**Background**

A rental firm hires out beam-and-column welding rigs for long fillet seams on girders and tanks. Plates are never quite straight, so an operator now steers the torch by hand all shift. The firm wants a contact seam tracker: a motorised head that feels the joint just ahead of the arc and moves the torch across and in height to follow it. The controller is a separate box. The units are handled roughly, set up by strangers and repaired between hires.

**Goals**

- Keep the torch within 0.5 mm of the joint, over at least 90 mm across and 90 mm in height, correcting at 300 mm/min or faster.
- Carry 25 kg at the torch tip, which covers the hose package and its pull.
- Touch the work with no more than 3 N.
- Let a gloved operator offset the torch by hand, at least 50 mm across and in height. The setting must hold.
- Keep the torch where it is when the power is cut.
- If torch or feeler is driven into a clamp, lose at most a cheap part that is changed on site.
- Works cost of about €1,800 without controller, at 200 heads a year.

**Constraints**

- Bolts to the rig's beam by four M8 on 100 x 60 mm.
- Takes torch necks of 18 to 25 mm diameter.
- Supply: 24 V d.c., 50 W.
- At most 20 kg with mounting and torch neck. It travels in a case of 650 x 550 x 420 mm inside, with everything at mid-travel.
- Spatter and grinding dust are constant.
- Welding voltage, up to 113 V, must not reach the head, even through a torch with a worn jacket.
- The 12 mm test finger of IEC 60529 must not get in to moving parts.

# The design

### What the 25 kg does to the head

The payload is 245 N at the torch tip. I allow 112 N for the head's own moving parts, so the lift raises 357 N. The tip hangs 178 mm in front of the lift's guide shafts, a tipping moment of 245 × 0.178 = 43.6 N m. The worse case is a crash: the torch meets a clamp while the cross slide pushes, about 390 mm below the carriages.

### Layout

| Choice | Taken | Rejected, and why |
|---|---|---|
| Where the feeler sits | On the same rod as the torch; the motors run until the stylus is neutral | On the fixed frame: both axes would then need position measurement |
| Guides | Two 16 mm shafts, four ball bushes | Dovetail: 43.6 N m on a 92 mm carriage presses with about 711 N near each end, 61 mm apart. At 0.15 friction that adds 213 N, 570 N in all, more than the 500 N I allow the lift. Profile rails carry more, but need machined seats and cost more |
| Motor | Beside the screw, by toothed belt | In line, with the lift at mid-travel: 278 mm from stylus tip to slide + 240 slide + 32 shaft + 131 motor = 681 mm, over the 650 mm case |
| Holding the load | Gearhead friction, motor shorted; on the lift also a brake | Friction alone: cheaper, and it keeps the two slides alike, but nothing holds the head if the belt breaks |

The cost aim settles one more thing: lift and cross are the same slide, turned by 90°. The base carries both hole patterns, so every slide part but the lift's brake, and the longer screw and the cover that go with it, is needed at least 400 times a year.

### The slide

Carriages run 106 mm between rubber buffers; the limit switches trip about 100 mm apart. A brushed 15 W motor at 3,200 rpm, a 36:1 gearhead, a 1:1 belt and a 4 mm ball screw give 3,200 / 36 × 4 = 356 mm/min. Two angular contact bearings locate the screw at the belt end; the other end floats.

Raising 357 N takes 357 × 0.004 / 2π = 0.23 N m at the screw, before losses. The gearhead is rated at 1.2 N m. The cross slide lifts nothing; it works against friction and the hose's pull.

### Enough thrust to lift, and what it does in a crash

At its rated 0.9 A the motor would push (0.9 − 0.15) × 2,000 = 1,500 N. The controller must therefore limit the current: 0.4 A raising (500 N), 0.25 A lowering and across (200 N).

- **Main rod, 16 mm.** With the torch trimmed to its lowest, the tip is 334 mm below the lower rod clamp: 200 × 334 / 402 mm³ = 166 MPa. With the torch also trimmed fully to one side, the payload's own bending brings it to about 200 MPa, against 240 MPa yield.
- **Bushes of the lift.** As normally set, the crash puts 200 × 389 / (2 × 48) = 810 N on a bush. At right angles come 454 N from the payload and 200 × 178 / (2 × 84) = 212 N from the twist: √(810² + 666²) = 1,050 N, against a static rating of 1,180 N. The direct push and the head's own weight bring it to about 1,150 N.
- **Wings of the carriages.** Between the covers they are 60 mm long and 7.5 mm thick. The cross slide's lower wing bears the most: with the torch at its lowest, the crash puts 200 × 502 / 156 = 644 N on the lower rod clamp, 39 mm in front of the wing's middle. With the torch's 10 N m about the rod, that twists the wing with 35 N m, or 34 MPa. Even if this wing alone took the payload's 22 N m, which bends it to 39 MPa, it would see √(39² + 3 × 34²) = 71 MPa, against 240 MPa yield.

### Offsetting the torch by hand

Two crossed dovetail slides carry the torch, each with an M8 x 1 screw, a bronze nut and a brass gib. Each travels 60 mm, at 1 mm a turn. A fine thread doesn't run back, and the wave washer and gib add drag. The probe has its own 25 mm trims. The stylus stands about 24 mm ahead of the arc.

Phenolic strips 1.5 mm thick line the torch jaws, and a phenolic sleeve with a 2 mm wall surrounds the probe.

### A probe meant to give way in one place

The stylus lever hangs in a gimbal. A spring of about 24 N presses a cup on its flange, which centres it: 24 × 7.5 / 100 = 1.8 N at the tip. A magnet on the lever's inner end moves over four Hall sensors. The cup has 0.03 mm play over 27.3 mm, so it can cock by 1.1 mrad, a dead band of 0.11 mm at the tip.

In a crash the lever stops at 3.7°, and the stylus folds at a 3.2 mm waist: 240 × 3.2³ / 6 / 66 = 20 N, or about 52 N once the steel has work-hardened. The lever yields from about 62 N. That is close, but in the right order.

### Pieces and how they are made

At 200 heads a year no mould or die pays, so nearly every made piece is cut from stock.

| Pieces | Material | Process and what it asks |
|---|---|---|
| Base, blocks, carriage, clamps, trim bodies, probe body | aluminium 6061-T6 | Milling; cutter radii inside, bores that must line up in one set-up |
| Knobs, probe cap | aluminium 6061-T6 | Turning |
| Covers | aluminium 5052-H32, 1.5 mm | Laser, bend, powder coat; corner seams stay open |
| Beam bracket, gussets | mild steel S235, 5 mm | Laser, one bend, weld |
| Guide shafts | hardened shaft steel | Ground stock, faced |
| Rods, quills, trim screws, nose, lever, stylus | stainless 303 | Turning |
| Stylus tip | stainless 420 | Turning, hardening |
| Gibs, gimbal ring, centring cup | brass C360 | Sawing, milling, turning |
| Trim nuts | phosphor bronze | Turning, bonded in |
| Insulators | phenolic laminate | Milling, turning |

Bought: gearmotors, the lift's brake, ball screws, bushes, bearings, belts, pulleys, switches, plugs and torch neck.

The bracket carries the head off to one side of the beam's face, which twists it. A plain 5 mm leg would turn by about 1.5° under full load, so two gussets close its corner.

### Cables

Each slide has one four-pole plug for motor and limit switches; the lift's brake needs a cable of its own, and the probe has a six-pole plug. The cross slide's cable hangs in a free loop that follows the lift. Along one side of each slide, a folded duct covers wiring, switches and limit board.

### Building and repairing

1. Bushes and ball nut go into the carriage. Base and drive block are doweled, the carriage and screw go in, then the end block and shafts.
2. Duct, gearmotor, belt with both pulleys, and covers follow. The motor slides in slots to tension the belt.
3. The cross slide bolts to the lift carriage's wings before its front cover goes on; then come rod, trims, probe and torch.

Between hires, the duct comes off with three screws and the motor left on. The beam stands 38 mm from the cross slide's belt cover, enough to draw it off over the 32 mm shafts. The lift must be run down onto its buffer before belt or motor is loosened.

### Check against the brief

| Target | Verdict |
|---|---|
| Within 0.5 mm | To be tested; the probe's dead band takes 0.11 mm |
| 90 x 90 mm field | Met: 100 mm across and 100 mm in height, between switches |
| 300 mm/min | Met: 356 mm/min |
| 25 kg at the tip | To be tested on the torch trims and clamps; the lift drive has 500 N for 357 N |
| Touch under 3 N | To be tested: by calculation 1.8 N square to the stylus, which leans, so 1.8 / sin 57° = 2.1 N straight up from the plate, and the rubber boot adds some |
| 50 mm hand offset | Met: 60 mm across and 60 mm in height; holding under arc vibration to be tested |
| Stays put without power | Missed: a broken belt would let the head down. Each lift gearmotor must hold 0.35 N m unpowered, which is to be tested, but it holds only through the belt. So a spring-applied brake must hold the lift's ball screw itself, with at least the same 0.35 N m, and a switch that the belt keeps closed must cut the brake's current as soon as the belt breaks, even while the motor runs; how far the head sinks first is to be tested. Where brake and switch sit, and the longer screw and cover, are to be worked out |
| Crash costs a cheap part | Stylus: missed. By calculation it folds first, if the stylus itself is hit, but a push along the seam also crushes the brass-tipped screws that keep the probe's trims from turning: at least 52 × 148 / 3.2 = 2,400 N on a 1.9 mm tip, or about 850 MPa. The trims need closely fitting keys, which are to be worked out. Torch: missed. With full payload, lowest trim and the cross slide at its end, a bush sees about 1,350 N, over its 1,180 N rating, and may dent its shaft. The torch arm's M6 and 2.5 mm dowel would give way too: push and payload turn the jaw with 200 × 0.125 + 245 × 0.038 = 34 N m. On the dowel, 5.5 mm off the axis, that is 6,200 N or 1,270 MPa, less what the M6's friction holds. That joint must be made stronger, and the rig's own travel can push harder than the slides. Where the torch post is held, 249 mm above the tip, it needs a tilting joint whose cheap shear pin gives way before a bush passes 1,180 N, and a tether to catch the torch. There the slide's push has 200 × 0.249 = 50 N m and the 25 kg only 245 × 0.044 = 11 N m; the pin's size is to be worked out between them |
| €1,800 | Not costed, which must be done before release; served by one slide design used twice, round shafts, and no encoders. The lift's brake adds to it |
| 200 a year | Met: no process needs a mould or die |
| Beam, torch necks | Met: four M8 on 100 x 60; vees take 18 to 25 mm |
| 24 V, 50 W | Met: at the controller's limits the two motors take (0.4 + 0.25) × 24 = 16 W, which leaves 34 W for the lift's brake and the electronics |
| 20 kg | 15.5 kg by estimate; to be weighed |
| Case | Met: about 570 x 460 x 370 mm; the lift's brake must fit in the 80 mm left in length |
| Spatter and dust | To be tested once the carriages' slots are closed, as dust now reaches the ball screws through them; bearings and bushes are sealed behind covers. The torch trims' dovetails lie bare, and wipers or bellows for them are to be worked out |
| 113 V kept off the head | To be tested with a bare neck and metal dust. An 18 mm neck touches the strips only 1.5 mm from their edge; whether they must be wider is to be worked out |
| 12 mm finger | Missed: the carriages' wings are 7.5 mm thick and have 3.5 mm of play, so their slots are 7.5 + 3.5 = 11 mm wide, too narrow for the finger's 12 mm. Wings of 10 mm would need 13.5 mm and let it in. But the finger's tip, rounded to 2 mm radius and tapered at 37°, still enters by at least (5.5 − 2) / tan 18.5° = 10 mm and reaches the carriage's side, about 8 mm further in. So the slots must be closed on both sides of each wing, for instance by bellows; that is to be worked out, and then tried with the finger. Until then they need a warning, and hands kept off while it runs |

The model that follows doesn't yet have the lift's brake, the closed slots or the torch's shear pin. All three hold up its release: without the first two someone could be hurt, and without the third a crash can cost you a guide shaft. The probe's keys and the torch arm's stronger joint must be in it by then too.

design.py (build123d, millimetres) builds the pieces and their assembly, and ends with product, the parts list, where each made piece names the folder of its shop programs. Its other words: bodies: what moves as one, the first standing still; joins: how the copies of a body hold; joints: a tree, each at 0 in the pose drawn; stops: copies that meet at the end of a range; couples: gears, screws, belts and cables; followers: pushed along until they touch; springs: their two ends; cables: drawn only; order: each copy with the way it comes from, and how far; show: about six seconds of the product at work; stands: false if it is held, hung or bolted down; mounted: what a wall, door or bench holds; yearly: how many are made in a year; spec: the ratings, loads, sizes and flows of such a product; drives: what moves each axis; tools: tool points with their payload; tolerances: datums, sizes and fits that matter, by piece. Part 1 of 4:

FILE: design.py
"""Welding seam tracker: two crossed motor slides carry a rod with a MIG torch and a stylus probe."""

import math
from functools import cache

from build123d import *


# ---------------------------------------------------------------- standard sizes
PITCH = {3: 0.5, 4: 0.7, 5: 0.8, 6: 1, 8: 1.25}
CORE = {3: 2.5, 4: 3.3, 5: 4.2, 6: 5, 8: 6.8}  # tap drills
CLEAR = {3: 3.4, 4: 4.5, 5: 5.5, 6: 6.6, 8: 9}  # ISO 273, medium
COUNTERBORE = {3: 6.2, 4: 7.5, 5: 9.5, 6: 11, 8: 14}
CAP_HEAD = {3: (5.5, 2.5), 4: (7, 3), 5: (8.5, 4), 6: (10, 5), 8: (13, 6)}  # ISO 4762: head, key
FLAT_HEAD = {3: 5.6, 4: 8.4}  # ISO 7046
TAP_DEPTH = {3: 8, 4: 10, 5: 11}  # blind threads
LEAD_IN, DOWEL_PRESS, DOWEL_SLOT, DOWEL_PLAY = 0.5, 0.02, 3, 0.03  # the second dowel of each pair stands in a slot
SLIT, RELIEF = 2, 0.75  # of clamps; depth of the groove behind a thread of 1 mm pitch
WASHER_T, WAVE_T, WAVE_GAP = 1.6, 0.5, 0.9  # ISO 7089 M6; the bowed spring washer, and its room

# ---------------------------------------------------------------- motor slide
# Both slides are one module. Its z is the ball screw, from the free end to the belt; -x is its front, -y the motor's side.
SLIDE_L, SLIDE_W, SLIDE_T = 240, 135, 57
FRONT, BACK, SIDE = -SLIDE_T / 2, SLIDE_T / 2, SLIDE_W / 2
BASE_T = 12
BASE_X = BACK - BASE_T
END_T, END_PLATE_T = 12, 3
DRIVE_T, ARM_T = 18, 10  # drive block, and its arm that carries the motor
DRIVE_Z = SLIDE_L - DRIVE_T
MID_Z = (END_T + DRIVE_Z) / 2
TONGUE_W, NOTCH_W, NOTCH_R = 88, 97, 4  # the base's ends lie in notches of the blocks
POCKET_DEPTH, POCKET_R, MIDDLE_POCKET, SIDE_POCKET_W, SIDE_POCKETS = 9, 7, (60, 136), 20, ((18, 82), (102, 142), (162, 216))
BASE_SCREW_Y, BASE_DOWEL_Y, BASE_DOWEL_D = 27, 38, 5
BASE_ROWS = (END_T / 2, DRIVE_Z + DRIVE_T / 2)
BASE_SINK, MOUNT_SINK = 5.5, 6.5  # depth of the counterbores
MOUNT_Z, MOUNT_DOWEL_D = 122, 6  # middle of the base's mounting holes
BEAM_PATTERN = (100, 60)  # four M8
END_SCREWS = [(x, y) for x in (-19.5, 19.5) for y in (-57, 57)]

SHAFT_D, SHAFT_X, SHAFT_Y = 16, -4, 42
SHAFTS = [(SHAFT_X, -SHAFT_Y), (SHAFT_X, SHAFT_Y)]
BUSH_D, BUSH_L, BUSH_GAP = 28, 37, 11  # LM16UU, in H7 bores
CLIP_GROOVE, CLIP_SLOT, CLIP_T = 29.4, 1.3, 1.2  # DIN 472 28 x 1.2
CLIP_Z = BUSH_GAP / 2 + BUSH_L
CARRIAGE_L, CARRIAGE_W = 92, 120
CARRIAGE_FRONT, CARRIAGE_BACK = FRONT + 1.5, BASE_X - 1
WINDOW_W, WINDOW_Z, WINDOW_R, RECESS_Z, RECESS_X, SCREW_HOLE = 48, (2, 38), 9, -24, -15.5, 14
WING_L, WING_SPAN, WING_FACE, WING_BACK, WING_R = 60, 176, -32, -19.5, 7
PAD_Y = SIDE + 1.5
WING_HOLE_Y, WING_HOLE_Z = 78, 21
WING_HOLES = [(y, z) for y in (-WING_HOLE_Y, WING_HOLE_Y) for z in (-WING_HOLE_Z, WING_HOLE_Z)]
CAM_X, CAM_FOOT, CAM_CREST, CAM_L, CAM_RAMP, CAM_FOOT_R, CAM_CREST_R = 8, -53, -57.8, 13, 10, 7, 3  # the limit switches' cam
BUFFER_D, BUFFER_H, BUFFER_X = 12, 6, -21.5

SCREW_D, SCREW_LEAD = 12, 4  # rolled ball screw 1204
NUT_D, NUT_L, NUT_FLANGE_D, NUT_FLANGE_T, NUT_FLATS, NUT_CIRCLE = 24, 40, 40, 10, 30, 32
NUT_POCKET = 14.5
NUT_Z = NUT_POCKET - CARRIAGE_L / 2
NUT_SCREWS = [(NUT_CIRCLE / 2 * math.cos(math.radians(a)), NUT_CIRCLE / 2 * math.sin(math.radians(a))) for a in (45, 135, 225, 315)]
FIXED_BEARING, FREE_BEARING = (10, 26, 8), (8, 22, 7)  # 7000 and 608: bore, outside, width
LIP_D, LIP_T = 21, 2.5
FIXED_Z, FREE_Z = DRIVE_Z + LIP_T, 3.5
CAP_Z = FIXED_Z + 2 * FIXED_BEARING[2]
CAP_W, CAP_T, CAP_R, CAP_PITCH = 36, 6, 6, 25
JOURNAL_L, LOCK_THREAD_L, LOCK_NUT_T = 27, 10, 8
AXLE_D, AXLE_FLAT, AXLE_TOP = 8, 3.5, SLIDE_L + 32  # both pulley shafts

BELT_PITCH, BELT_TEETH, BELT_W, PULLEY_TEETH = 5, 63, 10, 18  # T5
BELT_CENTRES = (BELT_TEETH - PULLEY_TEETH) * BELT_PITCH / 2
PULLEY_Z, PULLEY_HUB_D, PULLEY_HUB_L, PULLEY_FLANGE_T, PULLEY_FACE = SLIDE_L + 12, 20, 6, 1.5, 12
BELT_Z = PULLEY_Z + PULLEY_HUB_L + PULLEY_FLANGE_T + PULLEY_FACE / 2
GEAR_W, GEAR_L, GEAR_OFFSET, GEAR_BOSS_D, GEAR_BOLT = 60, 41, 10, 24, 24.75  # 2GN gearhead: four holes on a 70 circle
MOTOR_FLANGE_T, MOTOR_D, MOTOR_CAN_Z, MOTOR_CAP_Z, MOTOR_END_Z = 5, 58, -49, -118, -131
MOTOR_SCREW_Y, MOTOR_LEAD_AT, MOTOR_LEAD_Z, MOTOR_TIE_Z = 22.5, (10, 26), -135, (-92, -78)
MOTOR_Y = -BELT_CENTRES - GEAR_OFFSET
MOTOR_BOLTS = [(x, y) for x in (-GEAR_BOLT, GEAR_BOLT) for y in (-GEAR_BOLT, GEAR_BOLT)]
SLACKEN, TIGHTEN = 6, 1  # how far the motor slides in its slots, toward the screw and away from it
ARM_END = MOTOR_Y - GEAR_W / 2
BAR_W, BAR_L, BAR_T = 7, 57, 4

SHEET, BEND_R, COVER_GAP, SEAM = 1.5, 1.5, 0.3, 0.1
COVER_ROWS = (5, SLIDE_L - 5)
COVER_HOLE, FRONT_SCREW_Y = 3.6, 51
SLOT_X = -17.5  # the wings run between the front cover and the side covers, in slots of 11 mm: they stop the 12 mm test finger, but its tip still reaches the carriage
SIDE_SCREW_X = (-7, 12)
DUCT_H, DUCT_END_T, DUCT_END_R = 14.5, 9, 2
DUCT_Y = -SIDE - DUCT_H
DUCT_SCREW_X, DUCT_WASHER_T = (-6.5, 20), 0.5
REST_SCREW_X, REST_SINK, FLANGE_SCREW_H = (1, 12.5), 3.5, 5.5  # the duct's far end, under the gearhead
CASE_H, CASE_SCREW_Y = 40, (46, -46, -134)
PLUG_AT, PLUG_BLOCK_W, PLUG_BLOCK_H, PLUG_HOLE, SOCKET_PITCH, SOCKET_T = (5, 31), 30, 17, 19, 22, 2
PLUG_BLOCK_SCREWS = [(PLUG_AT[0] + s * SOCKET_PITCH / 2, PLUG_AT[1] - s * SOCKET_PITCH / 2) for s in (-1, 1)]
SLEEVE_Z, SLEEVE_L = 44, 28

BOARD_T, BOARD_GAP, STUD_L = 1.6, 3.8, 12  # nuts on the studs set the gap, 1.2 either way
NUT_T, THIN_NUT_T = 2.4, 1.5  # M3
LIMIT_BOARD = [(-75, -10), (65, -10), (65, 26), (-75, 26)]  # along the slide from mid-stroke, and across
LIMIT_HOLES = [(u, v) for u in (-35, 35) for v in (-4, 19.5)]
SWITCH_U, SWITCH_V, SUPPLY_PLUG_AT = 51, 12, (-75, 12)  # the plug's mouth
MOTOR_SOCKET_AT, MOTOR_WINDOW = (-25, -4), (9, 8)  # the motor's socket looks out through the duct, just beyond the motor's cap
PLUG_DEPTH = 6  # how far a JST XH plug goes into its header
XH_PITCH, XH_PIN_HOLE, XH_CASE, XH_OFFSET, XH_PLUG, XH_FLOOR, XH_MATED = 2.5, 1, (7.4, 5.75, 7), 0.525, (5.7, 4.1), 2, 9.8  # JST B2B-XH-A and XHP-2
SWITCH_CASE, SWITCH_PINS, SWITCH_PIN_HOLE, SWITCH_FOOT, SWITCH_HINGE = (19.8, 6.4), (-8, 0.8, 8), 1.5, 2.9, (-8.6, 7.6)  # 20 x 10 subminiature switch

# ---------------------------------------------------------------- mounting and rod
LIFT_Z = 268  # the lift slide's lower end above the work, on which the stylus stands
LIFT_AT, CROSS_AT = 127.5, 111  # where the carriages stand on their slides
BRACKET_T, BRACKET_R, BRACKET_H, BRACKET_START, BEAM_Y, BRACKET_REACH = 5, 6, 104, -64, 196, 150  # the beam leaves room to draw off the cross slide's belt cover
BEAM_HOLES_X, BRACKET_WINDOW, BRACKET_WINDOW_R = 86, (66, 44), 10
GUSSET_A, GUSSET_B, GUSSET_Z, GUSSET_NOSE, GUSSET_RIM = 170, 125, 41, 10, 18
CROSSING_T, CROSSING_WINDOW = 8, (128, 36)
ROD_D, ROD_L, ROD_TOP, ROD_YAW = 16, 420, 102, -8
CLAMP_H, CLAMP_FOOT_L, CLAMP_FOOT_T, CLAMP_W, CLAMP_AXIS, CLAMP_NOSE, CLAMP_PINCH = 25, 58, 14, 26, 30, 27, 16
CLAMP_SINK, PINCH_SINK, PINCH_GRIP = 6.5, 8, 8.5
CLAMP_DOWEL_L, CLAMP_DOWEL_DEPTH = 22, 10

# ---------------------------------------------------------------- torch trim and torch
# A trim slide's z is its screw, knob at +z; x runs from its back to its open face.
TRIM_L, TRIM_W, TRIM_T, TRIM_PLATE_T, TRIM_AXIS, TRIM_GAP = 106, 60, 24, 8, 16, 7
DOVE_DEPTH, DOVE_HALF, DOVE_ANGLE, DOVE_PLAY = 9, 16.5, 60, 0.04
DOVE_SLOPE = 1 / math.tan(math.radians(DOVE_ANGLE))
TROUGH_W, TROUGH_X = 18, 7
GIB_ROOM, GIB_T, GIB_X, GIB_SCREW_Z = 3, 2.5, 19.5, (-35, 0, 35)  # the gib's strip leaves room behind it to be set in
GIB_W = GIB_T / math.sin(math.radians(DOVE_ANGLE))
TRIM_PLATE_SCREWS = [(19.5, -26), (19.5, 26), (4.5, -15), (4.5, 15)]
TRIM_PLATE_SINK = 3.5
COLLAR_D, COLLAR_T, THREAD_RELIEF_L, COLLAR_RECESS = 12, 3, 2, (12.5, 3)  # the trim screws' thrust collars
SLIDER_W, SLIDER_T = 44, 6
TRIM_THREAD, TRIM_PITCH, TRIM_ROOT, TRIM_JOURNAL, JOURNAL_PLAY, TRIM_FLAT = 8, 1, 8.5, 6, 0.04, 2.5  # M8 x 1
TRIM_NUT_D, TRIM_NUT_L, GLUE_GAP = 12, 16, 0.05
TORCH_KNOB, PROBE_KNOB = (36, 11, 19, 17), (40, 10, 16, 14)  # head and hub: diameter, length
KNOB_BORE_L, KNOB_STUB, KNOB_SCREW_Z = 14, 12, 6
SADDLE_L, SADDLE_H, SADDLE_T, SADDLE_CAP_H, SADDLE_CAP_T, SADDLE_VEE = 50, 34, 18, 25, 17, 10
SADDLE_SCREW_X, SADDLE_PITCH, SADDLE_SINK = 18, (29, 24), 9
TRIM_DROP, ROD_SADDLE_Z, SLIDER_AT, HEIGHT_AT = 146, 12, 8, -6  # as set
POST_D, POST_L, POST_TOP = 20, 195, 59
CROSS_CLAMP_W, CROSS_CLAMP_EAR, CROSS_CLAMP_TOP, CROSS_CLAMP_STEP, CROSS_CLAMP_COVE = 26, 11, 20, 15, 9
ARM_D, ARM_L, ARM_OFFSET, ARM_PINCH, POST_PINCH, PINCH_END = 16, 56, 35, 14, 17, 8
ARM_THREAD_L, ARM_DOWEL_D, ARM_DOWEL_L, ARM_DOWEL_X, JAW_SINK = 14, 2.5, 10, 5.5, 14  # an M6 and a dowel hold the fixed jaw on the arm
ARM_DROP, ARM_YAW, TORCH_X, TORCH_TILT, TORCH_SWING = 124, -3, 44, 17, 11  # as set
JAW_L, JAW_H, JAW_T, LOOSE_JAW_T, JAW_VEE, JAW_SCREW_X = 60, 20, 22, 20, 13.5, 19
INSULATOR_W, INSULATOR_T, INSULATOR_START = 8.5, 1.5, 9  # a strip on each flank, so far from the vee's root
NECK_D, NECK_R, NECK_BEND, NECK_START, NECK_RUN, NECK_FOOT, NOZZLE_Z, TORCH_TIP_Z = 18, 32, 54, 10, 32, -57, -67, -131

# ---------------------------------------------------------------- probe trim and probe
PROBE_DROP, PROBE_TRIM_AT = 246.5, (6, -56)  # as set
QUILL_D, QUILL_OFFSET, QUILL_WALL, KEY_DEPTH, KEY_D = 18, 21, 6, 56, 3.5
UPRIGHT_X, UPRIGHT_W, UPRIGHT_Z, UPRIGHT_R = (-12, 22), 28, (-36, 32), 5
LYING_W, LYING_Y, HOUSING_R = 30, (-32, 30), 4.5
QUILL_STROKE, QUILL_IN, QUILL_HOLLOW, KEYWAY_W, KEYWAY_DEPTH = 25, 11, 42, 4, 2.5
QUILL_FLAT_X, QUILL_FLAT_L, QUILL_GIB_Y = 7.5, 31, 3.2  # two brass-tipped screws bear side by side on each quill's flat
CROSS_GIB, HEIGHT_GIB = (-1, 50), (1, 56)  # the flat's side, and the screws' depth from the knob's face
CROSS_QUILL_L, CROSS_QUILL_AT, HEIGHT_QUILL_L, HEIGHT_QUILL_AT = 76, 24, 80, 20
QUILL_EYE, QUILL_PINCH, QUILL_SEAT, QUILL_SLIT = 64.5, 75, 4.5, 1.5
PROBE_THREAD_L = 40
PROBE_CLAMP_W, PROBE_CLAMP_H, PROBE_CLAMP_PINCH = 24, 26, (-14, 42)
PROBE_ARM_D, PROBE_ARM_BORE, PROBE_ARM_L, PROBE_ARM_START = 12, 7, 70, -30
KNUCKLE_X, KNUCKLE_Y, KNUCKLE_H, KNUCKLE_STEP, KNUCKLE_CHEEK, KNUCKLE_SCREW_X = (-32, 8), (-9, 11), 16, -13.5, 1, -24  # from the swivel
SWIVEL_X, PROBE_ROLL, PROBE_SLOPE = 56, 29, 38  # as set
HOLDER_D, HOLDER_L, HOLDER_REACH, HOLDER_LUG, HOLDER_Z, HOLDER_SLIT = 36, 18, 34.5, (-8, 12), 142, 1
SLEEVE_D, SLEEVE_RIM, SLEEVE_SLIT = 26, (30, 2), 1.5
# Along the probe, from the tip of its stylus:
TIP_D, TIP_L, TIP_R, TIP_SHANK = 7, 20, 1.6, (3, 9)
CHUCK_D, CHUCK_L, CHUCK_BORE, CHUCK_MOUTH, CHUCK_SCREW_Z, STYLUS_D, STYLUS_L = 10, 12, 3.2, 4.4, 5, 5, 55
WAIST_D, WAIST_L, STYLUS_LEAD = 3.2, 2.5, 2  # where the stylus folds in a crash, and its shank's lead-in
COLLET_Z, COLLET_D, COLLET_L, SHIELD_D, SHIELD_L, COLLET_SCREW_Z = 66, 11, 23, 15, 10, 5
NOSE_Z, NOSE_D, NOSE_BORE, NOSE_THREAD, NOSE_STUD_L, NOSE_REAR_BORE = 90.5, 22, 17, 20, 7, 15
BOOT_Z, BOOT_D, BOOT_BORE, BOOT_T, BOOT_GROOVE = 95, 19, 7.5, 1.5, 1.3  # close to the pivot, stretched over the lever and squeezed in its groove
PIVOT_Z, PIVOT_D, RING_L, RING_W, RING_T, RING_WINDOW = 100, 2.5, 16.94, 14, 5, (9, 8.08)
PIVOT_HEAD, PIVOT_SLOT = (5, 1.6), (1, 0.8)  # the gimbal screws' heads
PIVOT_RELIEF, TRUNNION_D, TRUNNION_PLAY, TRUNNION_END, TRUNNION_POINT, LEVER_PIN_L = (2.3, 1), 2, 0.03, 5, 0.6, 14
LEVER_D, LEVER_STUD, LEVER_FLANGE_D, LEVER_FLANGE_Z, LEVER_TAIL_D, LEVER_ROOT_R, LEVER_END = 8, (7, 9), 15, (105, 107), 6, 1, 175
CUP_LIFT, CUP_PLAY, CUP_FLOOR, CUP_BORE, CUP_HOLE = 0.7, 0.03, 1.5, 15, 10  # the cup reaches to within its lift of the rib
SPRING_D, SPRING_WIRE, SPRING_COILS, SPRING_FREE = 14.5, 1.2, 5, 42
RIB_Z, RIB_BORE, DEFLECTION = (135, 139), 11.1, 3.7  # the rib seats the spring and stops the lever
MAGNET_D, MAGNET_T, MAGNET_POCKET = 4, 3, 2.5
BODY_Z, BODY_L, BODY_W, BODY_CHAMFER, BODY_BORE, BODY_WALL = 153, 64, 48, 3, 36, 8
PROBE_CAP_D, PROBE_CAP_L, PROBE_SPIGOT_L, PROBE_CAP_BORE, PROBE_SOCKET_PITCH = 40, 14, 8, 18, 19
STANDOFF_L, STANDOFFS, SENSOR_BOARD_D, SENSOR_R, SENSOR_PLUG_AT = 30, ((9, -9), (-9, 9)), 33, 4.5, (8, 8)
PROBE_CAP_Z = BODY_Z + BODY_L
SENSOR_Z = PROBE_CAP_Z - PROBE_SPIGOT_L - STANDOFF_L - BOARD_T
SPRING_Z = LEVER_FLANGE_Z[1] + CUP_FLOOR
CUP_L = RIB_Z[0] - CUP_LIFT - LEVER_FLANGE_Z[1]

# ---------------------------------------------------------------- features
LOW = (Align.CENTER, Align.CENTER, Align.MIN)
HIGH = (Align.CENTER, Align.CENTER, Align.MAX)
PX, MX, PY, MY, PZ, MZ = (1, 0, 0), (-1, 0, 0), (0, 1, 0), (0, -1, 0), (0, 0, 1), (0, 0, -1)


def facing(way, *points):
    """Places at the points, each with its z along way: out of a hole's mouth, or toward a screw's head."""
    return [Plane(origin=p, z_dir=way).location for p in points]


def hole(d, depth):
    Cylinder(d / 2, depth, align=HIGH, mode=Mode.SUBTRACT)


def sink(d, bore):
    """A 90 degree countersink."""
    Cone(bore / 2, d / 2, (d - bore) / 2, align=HIGH, mode=Mode.SUBTRACT)


def seat(d, depth):
    """A fitting bore with its lead-in."""
    hole(d, depth)
    sink(d + 2 * LEAD_IN, d)


def blind_seat(d, depth):
    """A reamed hole whose drill goes 1 mm deeper."""
    seat(d, depth)
    hole(round(d - 0.2, 1), depth + 1)


def blind_thread(m, depth=None, run_out=3):
    depth = depth or TAP_DEPTH[m]
    hole(m, depth)
    hole(CORE[m], depth + run_out * PITCH[m])


def sunk_thread(m):
    """Its mouth leaves room for a countersunk head that reaches through the cover."""
    blind_thread(m)
    sink(m + 1.2, m)


def counterbored(m, sunk, depth):
    hole(COUNTERBORE[m], sunk)
    hole(CLEAR[m], depth)


def between(x, y, z, mode=Mode.ADD):
    """A box between two values on each axis."""
    with Locations(tuple(sum(ends) / 2 for ends in (x, y, z))):
        Box(*(abs(b - a) for a, b in (x, y, z)), mode=mode)


def drawn(points, plane=Plane.XZ):
    """A sketch through corner points; on the XZ plane they are radius and height of a turned section."""
    with BuildSketch(plane) as sketch:
        with BuildLine():
            Polyline(*points, close=True)
        make_face()
    return sketch.sketch


def rounds(part):
    return part.edges().filter_by(GeomType.CIRCLE)


def vee_rise(d, vee):
    """How far the axis of a round bar stands off the face of a 90 degree vee."""
    return d / math.sqrt(2) - vee


def bent(points, t, r, plane):
    """The section of a sheet that follows the points on its outside, with inside radius r."""
    with BuildSketch(plane) as sketch:
        with BuildLine():
            FilletPolyline(*points, radius=r + t)
            offset(amount=t, side=Side.LEFT)
        make_face()
    return sketch.sketch


# ---------------------------------------------------------------- motor slide: made pieces
def make_base():
    with BuildPart() as base:
        with BuildSketch(Plane.YZ.offset(BASE_X)) as outline:
            with Locations((0, MID_Z)):
                Rectangle(SLIDE_W, DRIVE_Z - END_T - COVER_GAP)  # the dowels locate the blocks, not the shoulders
            Rectangle(TONGUE_W, SLIDE_L - COVER_GAP, align=(Align.CENTER, Align.MIN))
            fillet([v for v in outline.vertices() if abs(v.X) < SIDE - 1 and 1 < v.Y < SLIDE_L - 1], NOTCH_R)
        extrude(amount=BASE_T)
        with BuildSketch(Plane.YZ.offset(BASE_X)):
            with Locations((0, MOUNT_Z)):
                RectangleRounded(*MIDDLE_POCKET, POCKET_R)
            for low, high in SIDE_POCKETS:
                with Locations((0, (low + high) / 2)), GridLocations(BEAM_PATTERN[0], 0, 2, 1):
                    RectangleRounded(SIDE_POCKET_W, high - low, POCKET_R)
        extrude(amount=POCKET_DEPTH, mode=Mode.SUBTRACT)
        with Locations(*BASE_SCREWS):
            counterbored(5, BASE_SINK, BASE_T)
        with Locations(*BASE_DOWELS[::2]):
            seat(BASE_DOWEL_D, BASE_T)
        with Locations(*BRACKET_SCREWS):
            hole(8, BASE_T)
        with Locations(*MOUNT_SCREWS):
            counterbored(6, MOUNT_SINK, BASE_T)
        with Locations(MOUNT_DOWELS[0]):
            seat(MOUNT_DOWEL_D, BASE_T)
        with BuildSketch(Plane.YZ.offset(BASE_X)):
            with Locations(*[(BASE_DOWEL_Y, z) for z in BASE_ROWS]):
                SlotCenterToCenter(DOWEL_SLOT, BASE_DOWEL_D + DOWEL_PLAY)
            with Locations((0, MOUNT_Z + WING_HOLE_Y)):
                SlotCenterToCenter(DOWEL_SLOT, MOUNT_DOWEL_D + DOWEL_PLAY, rotation=90)
        extrude(amount=BASE_T, mode=Mode.SUBTRACT)
    return base.part


BASE_SCREWS = facing(PX, *[(BACK, s * BASE_SCREW_Y, z) for z in BASE_ROWS for s in (-1, 1)])
BASE_DOWELS = facing(PX, *[(BACK, s * BASE_DOWEL_Y, z) for z in BASE_ROWS for s in (-1, 1)])
BRACKET_SCREWS = facing(PX, *[(BACK, s * BEAM_PATTERN[0] / 2, MOUNT_Z + t * BEAM_PATTERN[1] / 2) for s in (-1, 1) for t in (-1, 1)])
MOUNT_SCREWS = facing(MX, *[(BASE_X, across, MOUNT_Z + along) for along, across in WING_HOLES])
MOUNT_DOWELS = facing(PX, *[(BACK, 0, MOUNT_Z + s * WING_HOLE_Y) for s in (-1, 1)])


def block_outline():
    """The section of both end blocks, notched for the base."""
    with BuildSketch() as outline:
        Rectangle(SLIDE_T, SLIDE_W)
        with Locations((BACK, 0)):
            RectangleRounded(2 * BASE_T, NOTCH_W, NOTCH_R, mode=Mode.SUBTRACT)
    return outline.sketch


def block_holes(base_z, cover_z):
    """What both end blocks have: holes for the base, the shafts' set screws and the covers."""
    with Locations(*facing(PX, *[(BASE_X, s * BASE_SCREW_Y, base_z) for s in (-1, 1)])):
        blind_thread(5)
    with Locations(*facing(PX, *[(BASE_X, s * BASE_DOWEL_Y, base_z) for s in (-1, 1)])):
        blind_seat(BASE_DOWEL_D - DOWEL_PRESS, 8.5)
    with Locations(*facing(MX, *[(FRONT, y, base_z) for _, y in SHAFTS])):
        hole(5, SHAFT_X - FRONT)
    with Locations(*facing(MX, *[(FRONT, s * FRONT_SCREW_Y, cover_z) for s in (-1, 1)])):
        sunk_thread(3)
    with Locations(*facing(PY, *[(x, SIDE, cover_z) for x in SIDE_SCREW_X])):
        blind_thread(3)


def make_end_block():
    with BuildPart() as block:
        extrude(block_outline(), amount=END_T)
        with Locations(*facing(MZ, *SHAFTS)):
            seat(SHAFT_D, END_T)
        with Locations(*facing(MZ, (0, 0))):
            seat(FREE_BEARING[1], END_T)
        with Locations(*facing(MZ, *END_SCREWS)):
            hole(4, END_T)
        block_holes(BASE_ROWS[0], COVER_ROWS[0])
        with Locations(*facing(MY, *[(x, -SIDE, COVER_ROWS[0]) for x in DUCT_SCREW_X])):
            blind_thread(3, 6, run_out=2)
    return block.part


def make_drive_block():
    top, slot, inward = DRIVE_T + ARM_T, SLACKEN + TIGHTEN, (SLACKEN - TIGHTEN) / 2
    with BuildPart() as block:
        extrude(block_outline(), amount=DRIVE_T)
        between((FRONT, BACK), (ARM_END, SIDE), (DRIVE_T, top))
        with BuildSketch(Plane.XY.offset(top)):
            RectangleRounded(CAP_W + 2, CAP_W + 2, CAP_R + 1)  # room for the bearing cap
            with Locations((0, inward - BELT_CENTRES)):
                SlotCenterToCenter(slot, GEAR_BOSS_D + 1, rotation=90)
            with Locations(*[(x, MOTOR_Y + inward + y) for x, y in MOTOR_BOLTS]):
                SlotCenterToCenter(slot, CLEAR[4], rotation=90)  # the motor slides to tension the belt
        extrude(amount=-ARM_T, mode=Mode.SUBTRACT)
        with Locations((0, 0, DRIVE_T)):
            seat(FIXED_BEARING[1], DRIVE_T - LIP_T)
            hole(LIP_D, DRIVE_T)
        with Locations((0, 0, DRIVE_T)), GridLocations(CAP_PITCH, CAP_PITCH, 2, 2):
            blind_thread(4, 11)
        with Locations(*[(x, y, top) for x, y in SHAFTS]):
            seat(SHAFT_D, top)
        block_holes(BASE_ROWS[1] - DRIVE_Z, COVER_ROWS[1] - DRIVE_Z)
        with Locations(*facing(MY, *[(x, -SIDE, COVER_ROWS[1] - DRIVE_Z) for x in REST_SCREW_X])):
            blind_thread(3)
        with Locations(*facing(MX, *[(FRONT, y, DRIVE_T + ARM_T / 2) for y in CASE_SCREW_Y]), *facing(MY, (0, ARM_END, DRIVE_T + ARM_T / 2))):
            sunk_thread(3)
    return block.part


def make_end_plate():
    with BuildPart() as plate:
        between((FRONT - SHEET, BACK), (-SIDE, SIDE), (-END_PLATE_T, 0))
        chamfer(plate.edges().group_by(Axis.Z)[0], 1)
        with Locations(*END_PLATE_SCREWS):
            hole(CLEAR[4], END_PLATE_T)
            sink(FLAT_HEAD[4], CLEAR[4])
    return plate.part


END_PLATE_SCREWS = facing(MZ, *[(x, y, -END_PLATE_T) for x, y in END_SCREWS])


def wing_outline():
    with BuildSketch(Plane.YZ.offset(WING_BACK)) as outline:
        Rectangle(CARRIAGE_W, CARRIAGE_L)
        Rectangle(WING_SPAN, WING_L)
        fillet([v for v in outline.vertices() if abs(v.X) < WING_SPAN / 2 - 1 and abs(v.Y) < CARRIAGE_L / 2 - 1], WING_R)
    return outline.sketch


def cam_outline():
    """The carriage's back, cut away on the motor's side except for the hump that works both limit switches."""
    end, side = CARRIAGE_L / 2, CARRIAGE_W / 2
    hump = [(CAM_FOOT, CAM_L / 2 + CAM_RAMP), (CAM_CREST, CAM_L / 2), (CAM_CREST, -CAM_L / 2), (CAM_FOOT, -CAM_L / 2 - CAM_RAMP)]
    with BuildSketch(Plane.YZ.offset(CAM_X)) as outline:
        Polygon((CAM_FOOT, -end), (side, -end), (side, end), (CAM_FOOT, end), *hump, align=None)
        fillet([v for v in outline.vertices() if CAM_L < abs(v.Y) < end - 1], CAM_FOOT_R)
        fillet(outline.vertices().group_by(Axis.X)[0], CAM_CREST_R)
    return outline.sketch


def nut_pocket():
    """The ball nut's flange lies sunk in the carriage's end."""
    with BuildSketch(Plane.XY.offset(-CARRIAGE_L / 2)) as outline:
        with Locations((NUT_FLATS / 2, 0)):
            RectangleRounded(2 * NUT_FLATS + 2, NUT_FLANGE_D + 2, 7)
    return outline.sketch


def make_carriage():
    end, side = CARRIAGE_L / 2, CARRIAGE_W / 2
    with BuildPart() as carriage:
        extrude(wing_outline(), amount=WING_FACE - WING_BACK)
        between((WING_FACE, CARRIAGE_FRONT), (-PAD_Y, PAD_Y), (-end, end), Mode.SUBTRACT)  # the front cover passes here
        between((WING_BACK, CAM_X), (-side, side), (-end, end))
        extrude(cam_outline(), amount=CARRIAGE_BACK - CAM_X, dir=PX)
        extrude(nut_pocket(), amount=NUT_POCKET, mode=Mode.SUBTRACT)
        for low, floor in ((WINDOW_Z[0], CARRIAGE_BACK), (RECESS_Z, RECESS_X)):
            with BuildSketch(Plane.YZ.offset(CARRIAGE_FRONT)):
                with Locations((0, (low + WINDOW_Z[1]) / 2)):
                    RectangleRounded(WINDOW_W, WINDOW_Z[1] - low, WINDOW_R)
            extrude(amount=floor - CARRIAGE_FRONT, mode=Mode.SUBTRACT)
        with Locations(*facing(MZ, (0, 0, NUT_Z))):
            seat(NUT_D, WINDOW_Z[0] - NUT_Z)
        with Locations((0, 0, end)):
            hole(SCREW_HOLE, end - WINDOW_Z[1])
        with Locations(*facing(MZ, *[(x, y, NUT_Z) for x, y in NUT_SCREWS])):
            blind_thread(4)
        for way in (PZ, MZ):
            with Locations(*facing(way, *[(x, y, way[2] * end) for x, y in SHAFTS])):
                seat(BUSH_D, end)
                with Locations((0, 0, CLIP_Z + CLIP_SLOT - end)):
                    hole(CLIP_GROOVE, CLIP_SLOT)
        with Locations(*facing(MX, *[(WING_FACE, y, z) for y, z in WING_HOLES])):
            hole(6, WING_BACK - WING_FACE)
        with Locations(*facing(MX, (WING_FACE, -WING_HOLE_Y, 0), (WING_FACE, WING_HOLE_Y, 0))):
            seat(MOUNT_DOWEL_D - DOWEL_PRESS, WING_BACK - WING_FACE)
    return carriage.part


def plain_bar(d, length, edge, bore=0):
    """A length of round stock, faced and chamfered, from z = 0 up."""
    with BuildPart() as bar:
        Cylinder(d / 2, length, align=LOW)
        chamfer(rounds(bar), edge)
        if bore:
            Hole(bore / 2)
    return bar.part


def make_guide_shaft():
    return plain_bar(SHAFT_D, SLIDE_L, 1)


def make_bush_spacer():
    return plain_bar(BUSH_D - 0.2, BUSH_GAP - 0.1, 0.3, bore=22)


def make_bearing_cap():
    """It stands 0.5 mm off the block, so that its screws, at 1.2 N m, clamp the bearings' outer rings."""
    with BuildPart() as cap:
        with BuildSketch():
            RectangleRounded(CAP_W, CAP_W, CAP_R)
            Circle(LIP_D / 2, mode=Mode.SUBTRACT)
            with GridLocations(CAP_PITCH, CAP_PITCH, 2, 2):
                Circle(CLEAR[4] / 2, mode=Mode.SUBTRACT)
        extrude(amount=CAP_T)
    return cap.part


def make_nut_bar():
    with BuildPart() as bar:
        with BuildSketch():
            RectangleRounded(BAR_W, BAR_L, 2)
        extrude(amount=BAR_T)
        with GridLocations(0, 2 * GEAR_BOLT, 1, 2):
            Hole(4 / 2)
    return bar.part


FRONT_SCREWS = facing(MX, *[(FRONT - SHEET, s * FRONT_SCREW_Y, z) for z in COVER_ROWS for s in (-1, 1)])
SIDE_SCREWS = facing(PY, *[(x, SIDE + SHEET, z) for z in COVER_ROWS for x in SIDE_SCREW_X])
DUCT_SCREWS = facing(MY, *[(x, DUCT_Y, COVER_ROWS[0]) for x in DUCT_SCREW_X])
FLANGE_SCREWS = facing(PX, (BACK, -SIDE - FLANGE_SCREW_H, COVER_ROWS[1]))  # from behind, clear of the gearhead
BOARD_STUDS = facing(PY, *[(v, DUCT_Y, MID_Z + u) for u, v in LIMIT_HOLES])
CASE_SCREWS = facing(MX, *[(FRONT - SHEET, y, ARM_T / 2) for y in CASE_SCREW_Y]) + facing(MY, (0, ARM_END - SHEET, ARM_T / 2))
CASE_X, CASE_Y = (FRONT - SHEET, BACK + SHEET + COVER_GAP), (ARM_END - SHEET, SIDE + SHEET + COVER_GAP)


def make_front_cover():
    with BuildPart() as cover:
        between((FRONT - SHEET, FRONT), (-SIDE, SIDE), (COVER_GAP, SLIDE_L - COVER_GAP))
        with Locations(*FRONT_SCREWS):
            hole(COVER_HOLE, SHEET)
            sink(FLAT_HEAD[3], COVER_HOLE)
    return cover.part


def make_side_cover():
    with BuildPart() as cover:
        between((SLOT_X, BACK), (SIDE, SIDE + SHEET), (COVER_GAP, SLIDE_L - COVER_GAP))
        with Locations(*SIDE_SCREWS):
            hole(COVER_HOLE, SHEET)
    return cover.part


def make_duct_cover():
    with BuildPart() as duct:
        extrude(bent([(SLOT_X, -SIDE), (SLOT_X, DUCT_Y), (BACK, DUCT_Y), (BACK, -SIDE)], SHEET, BEND_R, Plane.XY.offset(COVER_GAP)), amount=SLIDE_L - 2 * COVER_GAP, dir=PZ)
        with Locations(*DUCT_SCREWS, *FLANGE_SCREWS, *facing(MY, *[(x, DUCT_Y, z) for x, z in PLUG_BLOCK_SCREWS])):
            hole(COVER_HOLE, SHEET)
        with Locations(*BOARD_STUDS):
            Cylinder(3 / 2, SHEET, align=LOW, mode=Mode.SUBTRACT)
        with Locations(*facing(MY, (PLUG_AT[0], DUCT_Y, PLUG_AT[1]))):
            hole(PLUG_HOLE, SHEET)
        with BuildSketch(Plane(origin=(0, DUCT_Y, MID_Z), x_dir=PZ, z_dir=PY)):
            with Locations(MOTOR_SOCKET_AT):
                RectangleRounded(*MOTOR_WINDOW, 0.5)
        extrude(amount=SHEET, mode=Mode.SUBTRACT)
    return duct.part


def make_belt_cover():
    """A folded box whose long walls close its corners; the corner seams stay open."""
    (x0, x1), (y0, y1), fold = CASE_X, CASE_Y, SHEET + BEND_R
    wall = (COVER_GAP, CASE_H - fold)
    with BuildPart() as cover:
        extrude(bent([(x1, COVER_GAP), (x1, CASE_H), (x0, CASE_H), (x0, COVER_GAP)], SHEET, BEND_R, Plane.XZ.offset(-y0 - fold)), amount=y1 - y0 - 2 * fold, dir=PY)
        extrude(bent([(y1, COVER_GAP), (y1, CASE_H), (y0, CASE_H), (y0, COVER_GAP)], SHEET, BEND_R, Plane.YZ.offset(x0 + fold)), amount=x1 - x0 - 2 * fold, dir=PX)
        for x in (x0, x1 - SHEET):
            between((x, x + SHEET), CASE_Y, wall)
        for y in (y0, y1 - SHEET):
            between((x0 + SHEET + SEAM, x1 - SHEET - SEAM), (y, y + SHEET), wall)
        with Locations(*CASE_SCREWS):
            hole(COVER_HOLE, SHEET)
            sink(FLAT_HEAD[3], COVER_HOLE)
    return cover.part


DUCT_INSIDE = DUCT_H - SHEET


def duct_filler(rear_gap):
    """A block that shuts one end of the duct."""
    with BuildPart() as filler:
        between((SLOT_X + SHEET + COVER_GAP, BACK - SHEET - rear_gap), (-DUCT_INSIDE, 0), (-DUCT_END_T / 2, DUCT_END_T / 2))
        fillet(filler.edges().filter_by(Axis.Z).group_by(Axis.Y)[0], DUCT_END_R)
    return filler.part


def make_duct_end():
    """The duct's screws pass through it, so that it comes away with the duct."""
    with BuildPart() as end:
        add(duct_filler(COVER_GAP))
        with Locations(*facing(MY, *[(x, -DUCT_INSIDE) for x in DUCT_SCREW_X])):
            hole(CLEAR[3], DUCT_INSIDE)
    return end.part


def make_duct_rest():
    """It stays on the drive block; the duct's rear flange is screwed to it."""
    with BuildPart() as rest:
        add(duct_filler(0))
        with Locations(*facing(MY, *[(x, -DUCT_INSIDE) for x in REST_SCREW_X])):
            counterbored(3, REST_SINK, DUCT_INSIDE)
        with Locations(*facing(PX, (BACK - SHEET, -FLANGE_SCREW_H))):
            blind_thread(3, 6)
    return rest.part


def make_plug_block():
    with BuildPart() as block:
        with BuildSketch():
            RectangleRounded(PLUG_BLOCK_W, PLUG_BLOCK_W, 1)
        extrude(amount=PLUG_BLOCK_H)
        Hole(PLUG_HOLE / 2)
        with GridLocations(SOCKET_PITCH, SOCKET_PITCH, 2, 2):
            Hole(3 / 2)
    return block.part


def make_limit_board():
    with BuildPart() as board:
        with BuildSketch() as outline:
            Polygon(*LIMIT_BOARD, align=None)
            fillet(outline.vertices(), 1)
        extrude(amount=BOARD_T)
        with Locations(*LIMIT_HOLES):
            Hole(3.2 / 2)
        with Locations(*[(s * (SWITCH_U + pin), SWITCH_V) for s in (-1, 1) for pin in SWITCH_PINS]):
            Hole(SWITCH_PIN_HOLE / 2)
        with Locations(MOTOR_SOCKET_AT), GridLocations(XH_PITCH, 0, 2, 1):
            Hole(XH_PIN_HOLE / 2)
    return board.part


# ---------------------------------------------------------------- mounting and rod: made pieces
def make_beam_bracket():
    """Its origin lies in the middle of the four screws on the lift slide's back."""
    with BuildPart() as bracket:
        extrude(bent([(BRACKET_REACH, BEAM_Y), (0, BEAM_Y), (0, BRACKET_START)], BRACKET_T, BRACKET_R, Plane.XY), amount=BRACKET_H / 2, both=True)
        for face in (Plane.YZ, Plane.XZ.offset(-BEAM_Y).shift_origin((BEAM_HOLES_X, BEAM_Y, 0))):
            with BuildSketch(face):
                RectangleRounded(*BRACKET_WINDOW, BRACKET_WINDOW_R)
                with GridLocations(*BEAM_PATTERN, 2, 2):
                    Circle(CLEAR[8] / 2)
            extrude(amount=BRACKET_T, mode=Mode.SUBTRACT)
    return bracket.part


def make_gusset():
    """Its origin is the bracket's inside corner, which it leaves free."""
    nose = GUSSET_NOSE
    outline = drawn([(nose, 0), (0, -nose), (0, -GUSSET_A), (nose, -GUSSET_A), (GUSSET_B, -nose), (GUSSET_B, 0)], Plane.XY)
    with BuildPart() as gusset:
        extrude(outline, amount=BRACKET_T, dir=PZ)
        with BuildSketch() as window:
            Polygon((0, 0), (0, -GUSSET_A), (GUSSET_B, 0), align=None)
            offset(amount=-GUSSET_RIM)
            fillet(window.vertices(), 6)
        extrude(amount=BRACKET_T, dir=PZ, mode=Mode.SUBTRACT)
    return gusset.part


def make_crossing_plate():
    with BuildPart() as plate:
        with BuildSketch(Plane.YZ):
            RectangleRounded(WING_SPAN, WING_L, 2)
            RectangleRounded(*CROSSING_WINDOW, 8, mode=Mode.SUBTRACT)
        extrude(amount=-CROSSING_T)
        with Locations(*facing(PX, *[(0, y, z) for y, z in WING_HOLES])):
            hole(CLEAR[6], CROSSING_T)
        with Locations(*facing(PX, (0, -WING_HOLE_Y, 0), (0, WING_HOLE_Y, 0))):
            seat(MOUNT_DOWEL_D + 0.2, CROSSING_T)  # the dowels pass through
    return plate.part


def rod_clamp_outline():
    step = CLAMP_AXIS - CLAMP_FOOT_T
    with BuildSketch() as outline:
        with Locations((step, 0)):
            Rectangle(CLAMP_FOOT_T, CLAMP_FOOT_L, align=(Align.MIN, Align.CENTER))
            Rectangle(step + CLAMP_NOSE, CLAMP_W, align=(Align.MAX, Align.CENTER))
        chamfer(outline.vertices().group_by(Axis.X)[0], 3)
        fillet([v for v in outline.vertices() if abs(v.X - step) < 0.1 and abs(v.Y) < CLAMP_W / 2 + 1], 3.2)  # the cutter's corner
    return outline.sketch


CLAMP_SCREWS = facing(MX, *[(CLAMP_AXIS - CLAMP_FOOT_T, s * WING_HOLE_Z, 0) for s in (-1, 1)])


def pinch_hole(m, thick, sunk=0):
    """For a screw across a slit: clear in the near ear, tapped in the far one."""
    hole(m, thick)
    hole(CLEAR[m], thick / 2)
    if sunk:
        hole(COUNTERBORE[m], sunk)


def make_rod_clamp():
    with BuildPart() as clamp:
        extrude(rod_clamp_outline(), amount=CLAMP_H / 2, both=True)
        with Locations(*facing(PZ, (0, 0, CLAMP_H / 2)), *facing(MZ, (0, 0, -CLAMP_H / 2))):
            seat(ROD_D, CLAMP_H)
        with Locations(*facing(PX, (CLAMP_AXIS, 0, 0))):
            blind_seat(MOUNT_DOWEL_D, CLAMP_DOWEL_DEPTH)
        with Locations(*CLAMP_SCREWS):
            hole(CLEAR[6], CLAMP_FOOT_T)
            hole(COUNTERBORE[6], CLAMP_SINK)
        with Locations(*facing(MY, (-CLAMP_PINCH, -CLAMP_W / 2, 0))):
            pinch_hole(8, CLAMP_W, PINCH_SINK)
            hole(CLEAR[8], PINCH_SINK + PINCH_GRIP)
        between((-CLAMP_NOSE, 0), (-SLIT / 2, SLIT / 2), (-CLAMP_H, CLAMP_H), Mode.SUBTRACT)
    return clamp.part


def make_main_rod():
    return plain_bar(ROD_D, ROD_L, 0.5)


# ---------------------------------------------------------------- torch trim: made pieces
def vee_block(length, high, thick, vee):
    """A block on z = 0 with a 90 degree vee along y in its upper face."""
    Box(length, high, thick, align=LOW)
    extrude(drawn([(-vee, thick), (0, thick - vee), (vee, thick)]), amount=high / 2, both=True, mode=Mode.SUBTRACT)


def make_saddle():
    with BuildPart() as saddle:
        vee_block(SADDLE_L, SADDLE_H, SADDLE_T, SADDLE_VEE)
        with GridLocations(2 * SADDLE_SCREW_X, 0, 2, 1):
            Hole(6 / 2)
        with Locations(*SADDLE_SCREWS):
            counterbored(4, SADDLE_SINK, SADDLE_T)
    return saddle.part


SADDLE_SCREWS = [Pos(s * SADDLE_PITCH[0] / 2, t * SADDLE_PITCH[1] / 2, SADDLE_T) for s in (-1, 1) for t in (-1, 1)]


def make_saddle_cap():
    with BuildPart() as cap:
        vee_block(SADDLE_L, SADDLE_CAP_H, SADDLE_CAP_T, SADDLE_VEE)
        with GridLocations(2 * SADDLE_SCREW_X, 0, 2, 1):
            Hole(CLEAR[6] / 2)
    return cap.part


def flank(x):
    """Half the width of the dovetail, x from a trim body's back."""
    return DOVE_HALF + (TRIM_T - x) * DOVE_SLOPE


DOVE_FLOOR = TRIM_T - DOVE_DEPTH
SADDLE_SEATS = [Plane(origin=(0, 0, ROD_SADDLE_Z), x_dir=PZ, z_dir=MX).location, Plane(origin=(0, 0, 0), x_dir=PY, z_dir=MX).location]


def trim_body(saddle_seat):
    end = TRIM_L / 2
    with BuildPart() as body:
        between((0, TRIM_T), (-TRIM_W / 2, TRIM_W / 2), (-end, end))
        chamfer(body.edges().filter_by(Axis.Z).group_by(Axis.X)[0], 1)
        groove = [(TRIM_T, -flank(TRIM_T)), (DOVE_FLOOR, -flank(DOVE_FLOOR)), (DOVE_FLOOR, flank(DOVE_FLOOR) + GIB_ROOM), (TRIM_T, flank(TRIM_T) + GIB_ROOM)]
        extrude(drawn(groove, Plane.XY), amount=end, both=True, mode=Mode.SUBTRACT)
        between((TROUGH_X, DOVE_FLOOR), (-TROUGH_W / 2, TROUGH_W / 2), (-end, end), Mode.SUBTRACT)
        with Locations(saddle_seat), GridLocations(*SADDLE_PITCH, 2, 2):
            blind_thread(4, 9)
        with Locations(*facing(PY, *[(GIB_X, TRIM_W / 2, z) for z in GIB_SCREW_Z])):
            hole(4, TRIM_W / 2 - DOVE_HALF)
        for way in (PZ, MZ):
            with Locations(*facing(way, *[(x, y, way[2] * end) for x, y in TRIM_PLATE_SCREWS])):
                blind_thread(3, 9)
    return body.part


def make_cross_trim_body():
    return trim_body(SADDLE_SEATS[0])


def make_height_trim_body():
    return trim_body(SADDLE_SEATS[1])


def make_trim_plate():
    with BuildPart() as plate:
        between((0, TRIM_T), (-TRIM_W / 2, TRIM_W / 2), (0, TRIM_PLATE_T))
        chamfer(plate.edges().filter_by(Axis.Z).group_by(Axis.X)[0], 1)
        with Locations((TRIM_AXIS, 0, TRIM_PLATE_T)):
            seat(TRIM_JOURNAL, TRIM_PLATE_T)
        with Locations(*facing(MZ, (TRIM_AXIS, 0))):
            hole(*COLLAR_RECESS)
        with Locations(*[(x, y, TRIM_PLATE_T) for x, y in TRIM_PLATE_SCREWS]):
            counterbored(3, TRIM_PLATE_SINK, TRIM_PLATE_T)
    return plate.part


SLIDER_X = TRIM_T + TRIM_GAP / 2  # the slider's middle, from a trim body's back
SLIDER_FOOT, SLIDER_TONGUE = SLIDER_X - DOVE_FLOOR - DOVE_PLAY, SLIDER_X - TROUGH_X - 1
SLIDER_ROOT, SLIDER_TIP, TONGUE_HALF = flank(SLIDER_X - SLIDER_T / 2) - DOVE_PLAY, flank(DOVE_FLOOR + 0.6) - DOVE_PLAY, TROUGH_W / 2 - 0.5
SLIDER_SIDES = [Plane(origin=(0, 0, 0), x_dir=PX, z_dir=MY), Plane(origin=(0, 0, 0), x_dir=MX, z_dir=PZ)]  # z toward each knob


def make_cross_slider():
    """Two dovetails at right angles on one plate, each with a tongue for its nut."""
    half = [(SLIDER_T / 2, SLIDER_ROOT), (SLIDER_X - DOVE_FLOOR - 0.6, SLIDER_TIP), (SLIDER_FOOT, SLIDER_TIP), (SLIDER_FOOT, TONGUE_HALF), (SLIDER_TONGUE, TONGUE_HALF)]
    with BuildPart() as slider:
        Box(SLIDER_T, SLIDER_W, SLIDER_W)
        for side in SLIDER_SIDES:
            extrude(drawn(half + [(x, -y) for x, y in reversed(half)], side), amount=SLIDER_W / 2, both=True)
            with Locations(side.location * Pos(SLIDER_X - TRIM_AXIS, 0, SLIDER_W / 2)):
                seat(TRIM_NUT_D, TRIM_NUT_L)
                hole(TRIM_ROOT, SLIDER_W)
    return slider.part


GIB_SECTION = [(x, flank(x) + t) for x, t in ((DOVE_FLOOR + 0.1, 0), (TRIM_T - 0.2, 0), (TRIM_T - 0.2, GIB_W), (DOVE_FLOOR + 0.1, GIB_W))]
GIB_L = TRIM_L - 0.4


def make_gib():
    with BuildPart() as gib:
        extrude(drawn(GIB_SECTION, Plane.XY), amount=GIB_L / 2, both=True)
    return gib.part


def make_trim_nut():
    """Bonded into its seat with retaining compound; M8 x 1 inside."""
    return plain_bar(TRIM_NUT_D - GLUE_GAP, TRIM_NUT_L, 0.4, bore=TRIM_THREAD)


JOURNAL_R = (TRIM_JOURNAL - JOURNAL_PLAY) / 2
TORCH_COLLAR_Z = TRIM_L / 2 + COLLAR_RECESS[1] - WASHER_T
TORCH_THREAD_Z = (-TRIM_L / 2, TORCH_COLLAR_Z - COLLAR_T - THREAD_RELIEF_L)
TORCH_KNOB_Z = TRIM_L / 2 + TRIM_PLATE_T + WAVE_GAP


def knob_flat(knob_z):
    between((TRIM_FLAT, TRIM_JOURNAL), (-TRIM_JOURNAL, TRIM_JOURNAL), (knob_z + 2, knob_z + KNOB_STUB), Mode.SUBTRACT)


def collar_and_journal(collar_z, top):
    """A trim screw's section from the end of its thread to its knob's end."""
    under, root, j = collar_z - COLLAR_T, TRIM_THREAD / 2 - RELIEF, JOURNAL_R
    relief = under - THREAD_RELIEF_L
    return [(TRIM_THREAD / 2, relief), (root, relief), (root, under), (COLLAR_D / 2, under), (COLLAR_D / 2, collar_z), (j, collar_z), (j, top - 0.4), (j - 0.4, top), (0, top)]


def make_torch_trim_screw():
    """Held in the knob's plate between its collar, on a plain washer, and its knob, on a wave washer; its far journal floats."""
    low, r, j = TORCH_THREAD_Z[0], TRIM_THREAD / 2, JOURNAL_R
    foot = 1 - TRIM_L / 2 - TRIM_PLATE_T
    with BuildPart() as screw:
        revolve(drawn([(0, foot), (j - 0.4, foot), (j, foot + 0.4), (j, low), (r, low + r - j), *collar_and_journal(TORCH_COLLAR_Z, TORCH_KNOB_Z + KNOB_STUB)]), Axis.Z)
        knob_flat(TORCH_KNOB_Z)
    return screw.part


def knob(head_d, head_l, hub_d, hub_l):
    """The head's rim is knurled."""
    with BuildPart() as part:
        with Locations((0, 0, hub_l)):
            Cylinder(head_d / 2, head_l, align=LOW)
        chamfer(rounds(part), 1)
        Cylinder(hub_d / 2, hub_l, align=LOW)
        chamfer(rounds(part).sort_by(Axis.Z)[0], 0.5)
        with Locations(*facing(MZ, (0, 0))):
            blind_seat(TRIM_JOURNAL, KNOB_BORE_L)
        with Locations(*facing(PX, (hub_d / 2, 0, KNOB_SCREW_Z))):
            hole(4, hub_d / 2)
    return part.part


def make_torch_knob():
    return knob(*TORCH_KNOB)


def make_torch_post():
    return plain_bar(POST_D, POST_L, 0.5)


def cross_clamp_outline():
    near, far, ear, step = -ARM_OFFSET - ARM_PINCH - PINCH_END, POST_PINCH + PINCH_END, CROSS_CLAMP_EAR, -CROSS_CLAMP_STEP
    with BuildSketch(Plane.YZ) as outline:
        Polygon((near, -ear), (far, -ear), (far, CROSS_CLAMP_TOP), (step, CROSS_CLAMP_TOP), (step, ear), (near, ear), align=None)
        fillet([v for v in outline.vertices() if abs(v.X - step) < 0.1 and v.Y < ear + 1], CROSS_CLAMP_COVE - 1)
    return outline.sketch

CROSS_CLAMP_SCREWS = facing(PZ, (0, -ARM_OFFSET - ARM_PINCH, CROSS_CLAMP_EAR)) + facing(MX, (-CROSS_CLAMP_W / 2, POST_PINCH, CROSS_CLAMP_TOP - CROSS_CLAMP_EAR))


def make_cross_clamp():
    """Grips the post along z and the torch arm along x."""
    reach = ARM_OFFSET + ARM_PINCH + PINCH_END
    with BuildPart() as clamp:
        extrude(cross_clamp_outline(), amount=CROSS_CLAMP_W / 2, both=True)
        with Locations((0, 0, CROSS_CLAMP_TOP)):
            seat(POST_D, CROSS_CLAMP_TOP + CROSS_CLAMP_EAR)
        with Locations(*facing(MX, (-CROSS_CLAMP_W / 2, -ARM_OFFSET, 0))):
            seat(ARM_D, CROSS_CLAMP_W)
        for place, thick in zip(CROSS_CLAMP_SCREWS, (2 * CROSS_CLAMP_EAR, CROSS_CLAMP_W)):
            with Locations(place):
                pinch_hole(6, thick)
        between((-CROSS_CLAMP_W, CROSS_CLAMP_W), (-reach, -ARM_OFFSET), (-SLIT / 2, SLIT / 2), Mode.SUBTRACT)
        between((-SLIT / 2, SLIT / 2), (0, reach), (-reach, reach), Mode.SUBTRACT)
    return clamp.part


def make_torch_arm():
    r = ARM_D / 2
    with BuildPart() as arm:
        revolve(drawn([(0, -ARM_L), (r - 1, -ARM_L), (r, 1 - ARM_L), (r, -0.3), (r - 0.3, 0), (0, 0)]), Axis.Z)
        blind_thread(6, ARM_THREAD_L)
        with Locations((ARM_DOWEL_X, 0)):
            seat(ARM_DOWEL_D - DOWEL_PRESS, ARM_DOWEL_L / 2)
    return arm.part


def make_fixed_torch_jaw():
    """The clamp screws stand where their moment about the vee's root cancels the neck's wedging; they take 2 N m."""
    with BuildPart() as jaw:
        vee_block(JAW_L, JAW_H, JAW_T, JAW_VEE)
        with GridLocations(2 * JAW_SCREW_X, 0, 2, 1):
            Hole(6 / 2)
        with Locations((0, 0, JAW_T)):
            counterbored(6, JAW_SINK, JAW_T)
        with Locations(*facing(MZ, (ARM_DOWEL_X, 0))):
            blind_seat(ARM_DOWEL_D, ARM_DOWEL_L / 2 + 0.5)
    return jaw.part


def make_loose_torch_jaw():
    with BuildPart() as jaw:
        vee_block(JAW_L, JAW_H, LOOSE_JAW_T, JAW_VEE)
        with GridLocations(2 * JAW_SCREW_X, 0, 2, 1):
            Hole(CLEAR[6] / 2)
    return jaw.part


NECK_RISE = vee_rise(NECK_D + 2 * INSULATOR_T, JAW_VEE)
VEE_FLANKS = [Pos(0, 0, -JAW_VEE) * Rot(0, 0, turn) * Rot(0, -45, 0) * Pos(INSULATOR_START + INSULATOR_W / 2, 0, 0) for turn in (0, 180)]


def make_jaw_insulator():
    """Bonded in with epoxy, it keeps the welding voltage off the head even if the neck's jacket wears through. The vees take necks of 18 to 25."""
    with BuildPart() as insulator:
        Box(INSULATOR_W, JAW_H, INSULATOR_T, align=LOW)
    return insulator.part


# ---------------------------------------------------------------- probe trim: made pieces
QUILL_X = PROBE_TRIM_AT[0] + QUILL_OFFSET
PROBE_CLAMP_X = (PROBE_CLAMP_PINCH[0] - PINCH_END, PROBE_CLAMP_PINCH[1] + PINCH_END)
PROBE_CLAMP_SCREWS = facing(PY, (PROBE_CLAMP_PINCH[0], PROBE_CLAMP_W / 2, 0)) + facing(PZ, (PROBE_CLAMP_PINCH[1], 0, PROBE_CLAMP_H / 2))
# Each quill's z points out through its knob, from the housing's face; its key is at +y.
QUILLS = [Plane(origin=(QUILL_OFFSET, LYING_Y[0], 0), x_dir=MX, z_dir=MY).location, Pos(0, 0, UPRIGHT_Z[1])]
QUILL_GIBS = [quill * place for quill, (side, depth) in zip(QUILLS, (CROSS_GIB, HEIGHT_GIB)) for place in facing((side, 0, 0), *[(side * QUILL_FLAT_X, y, -depth) for y in (-QUILL_GIB_Y, QUILL_GIB_Y)])]
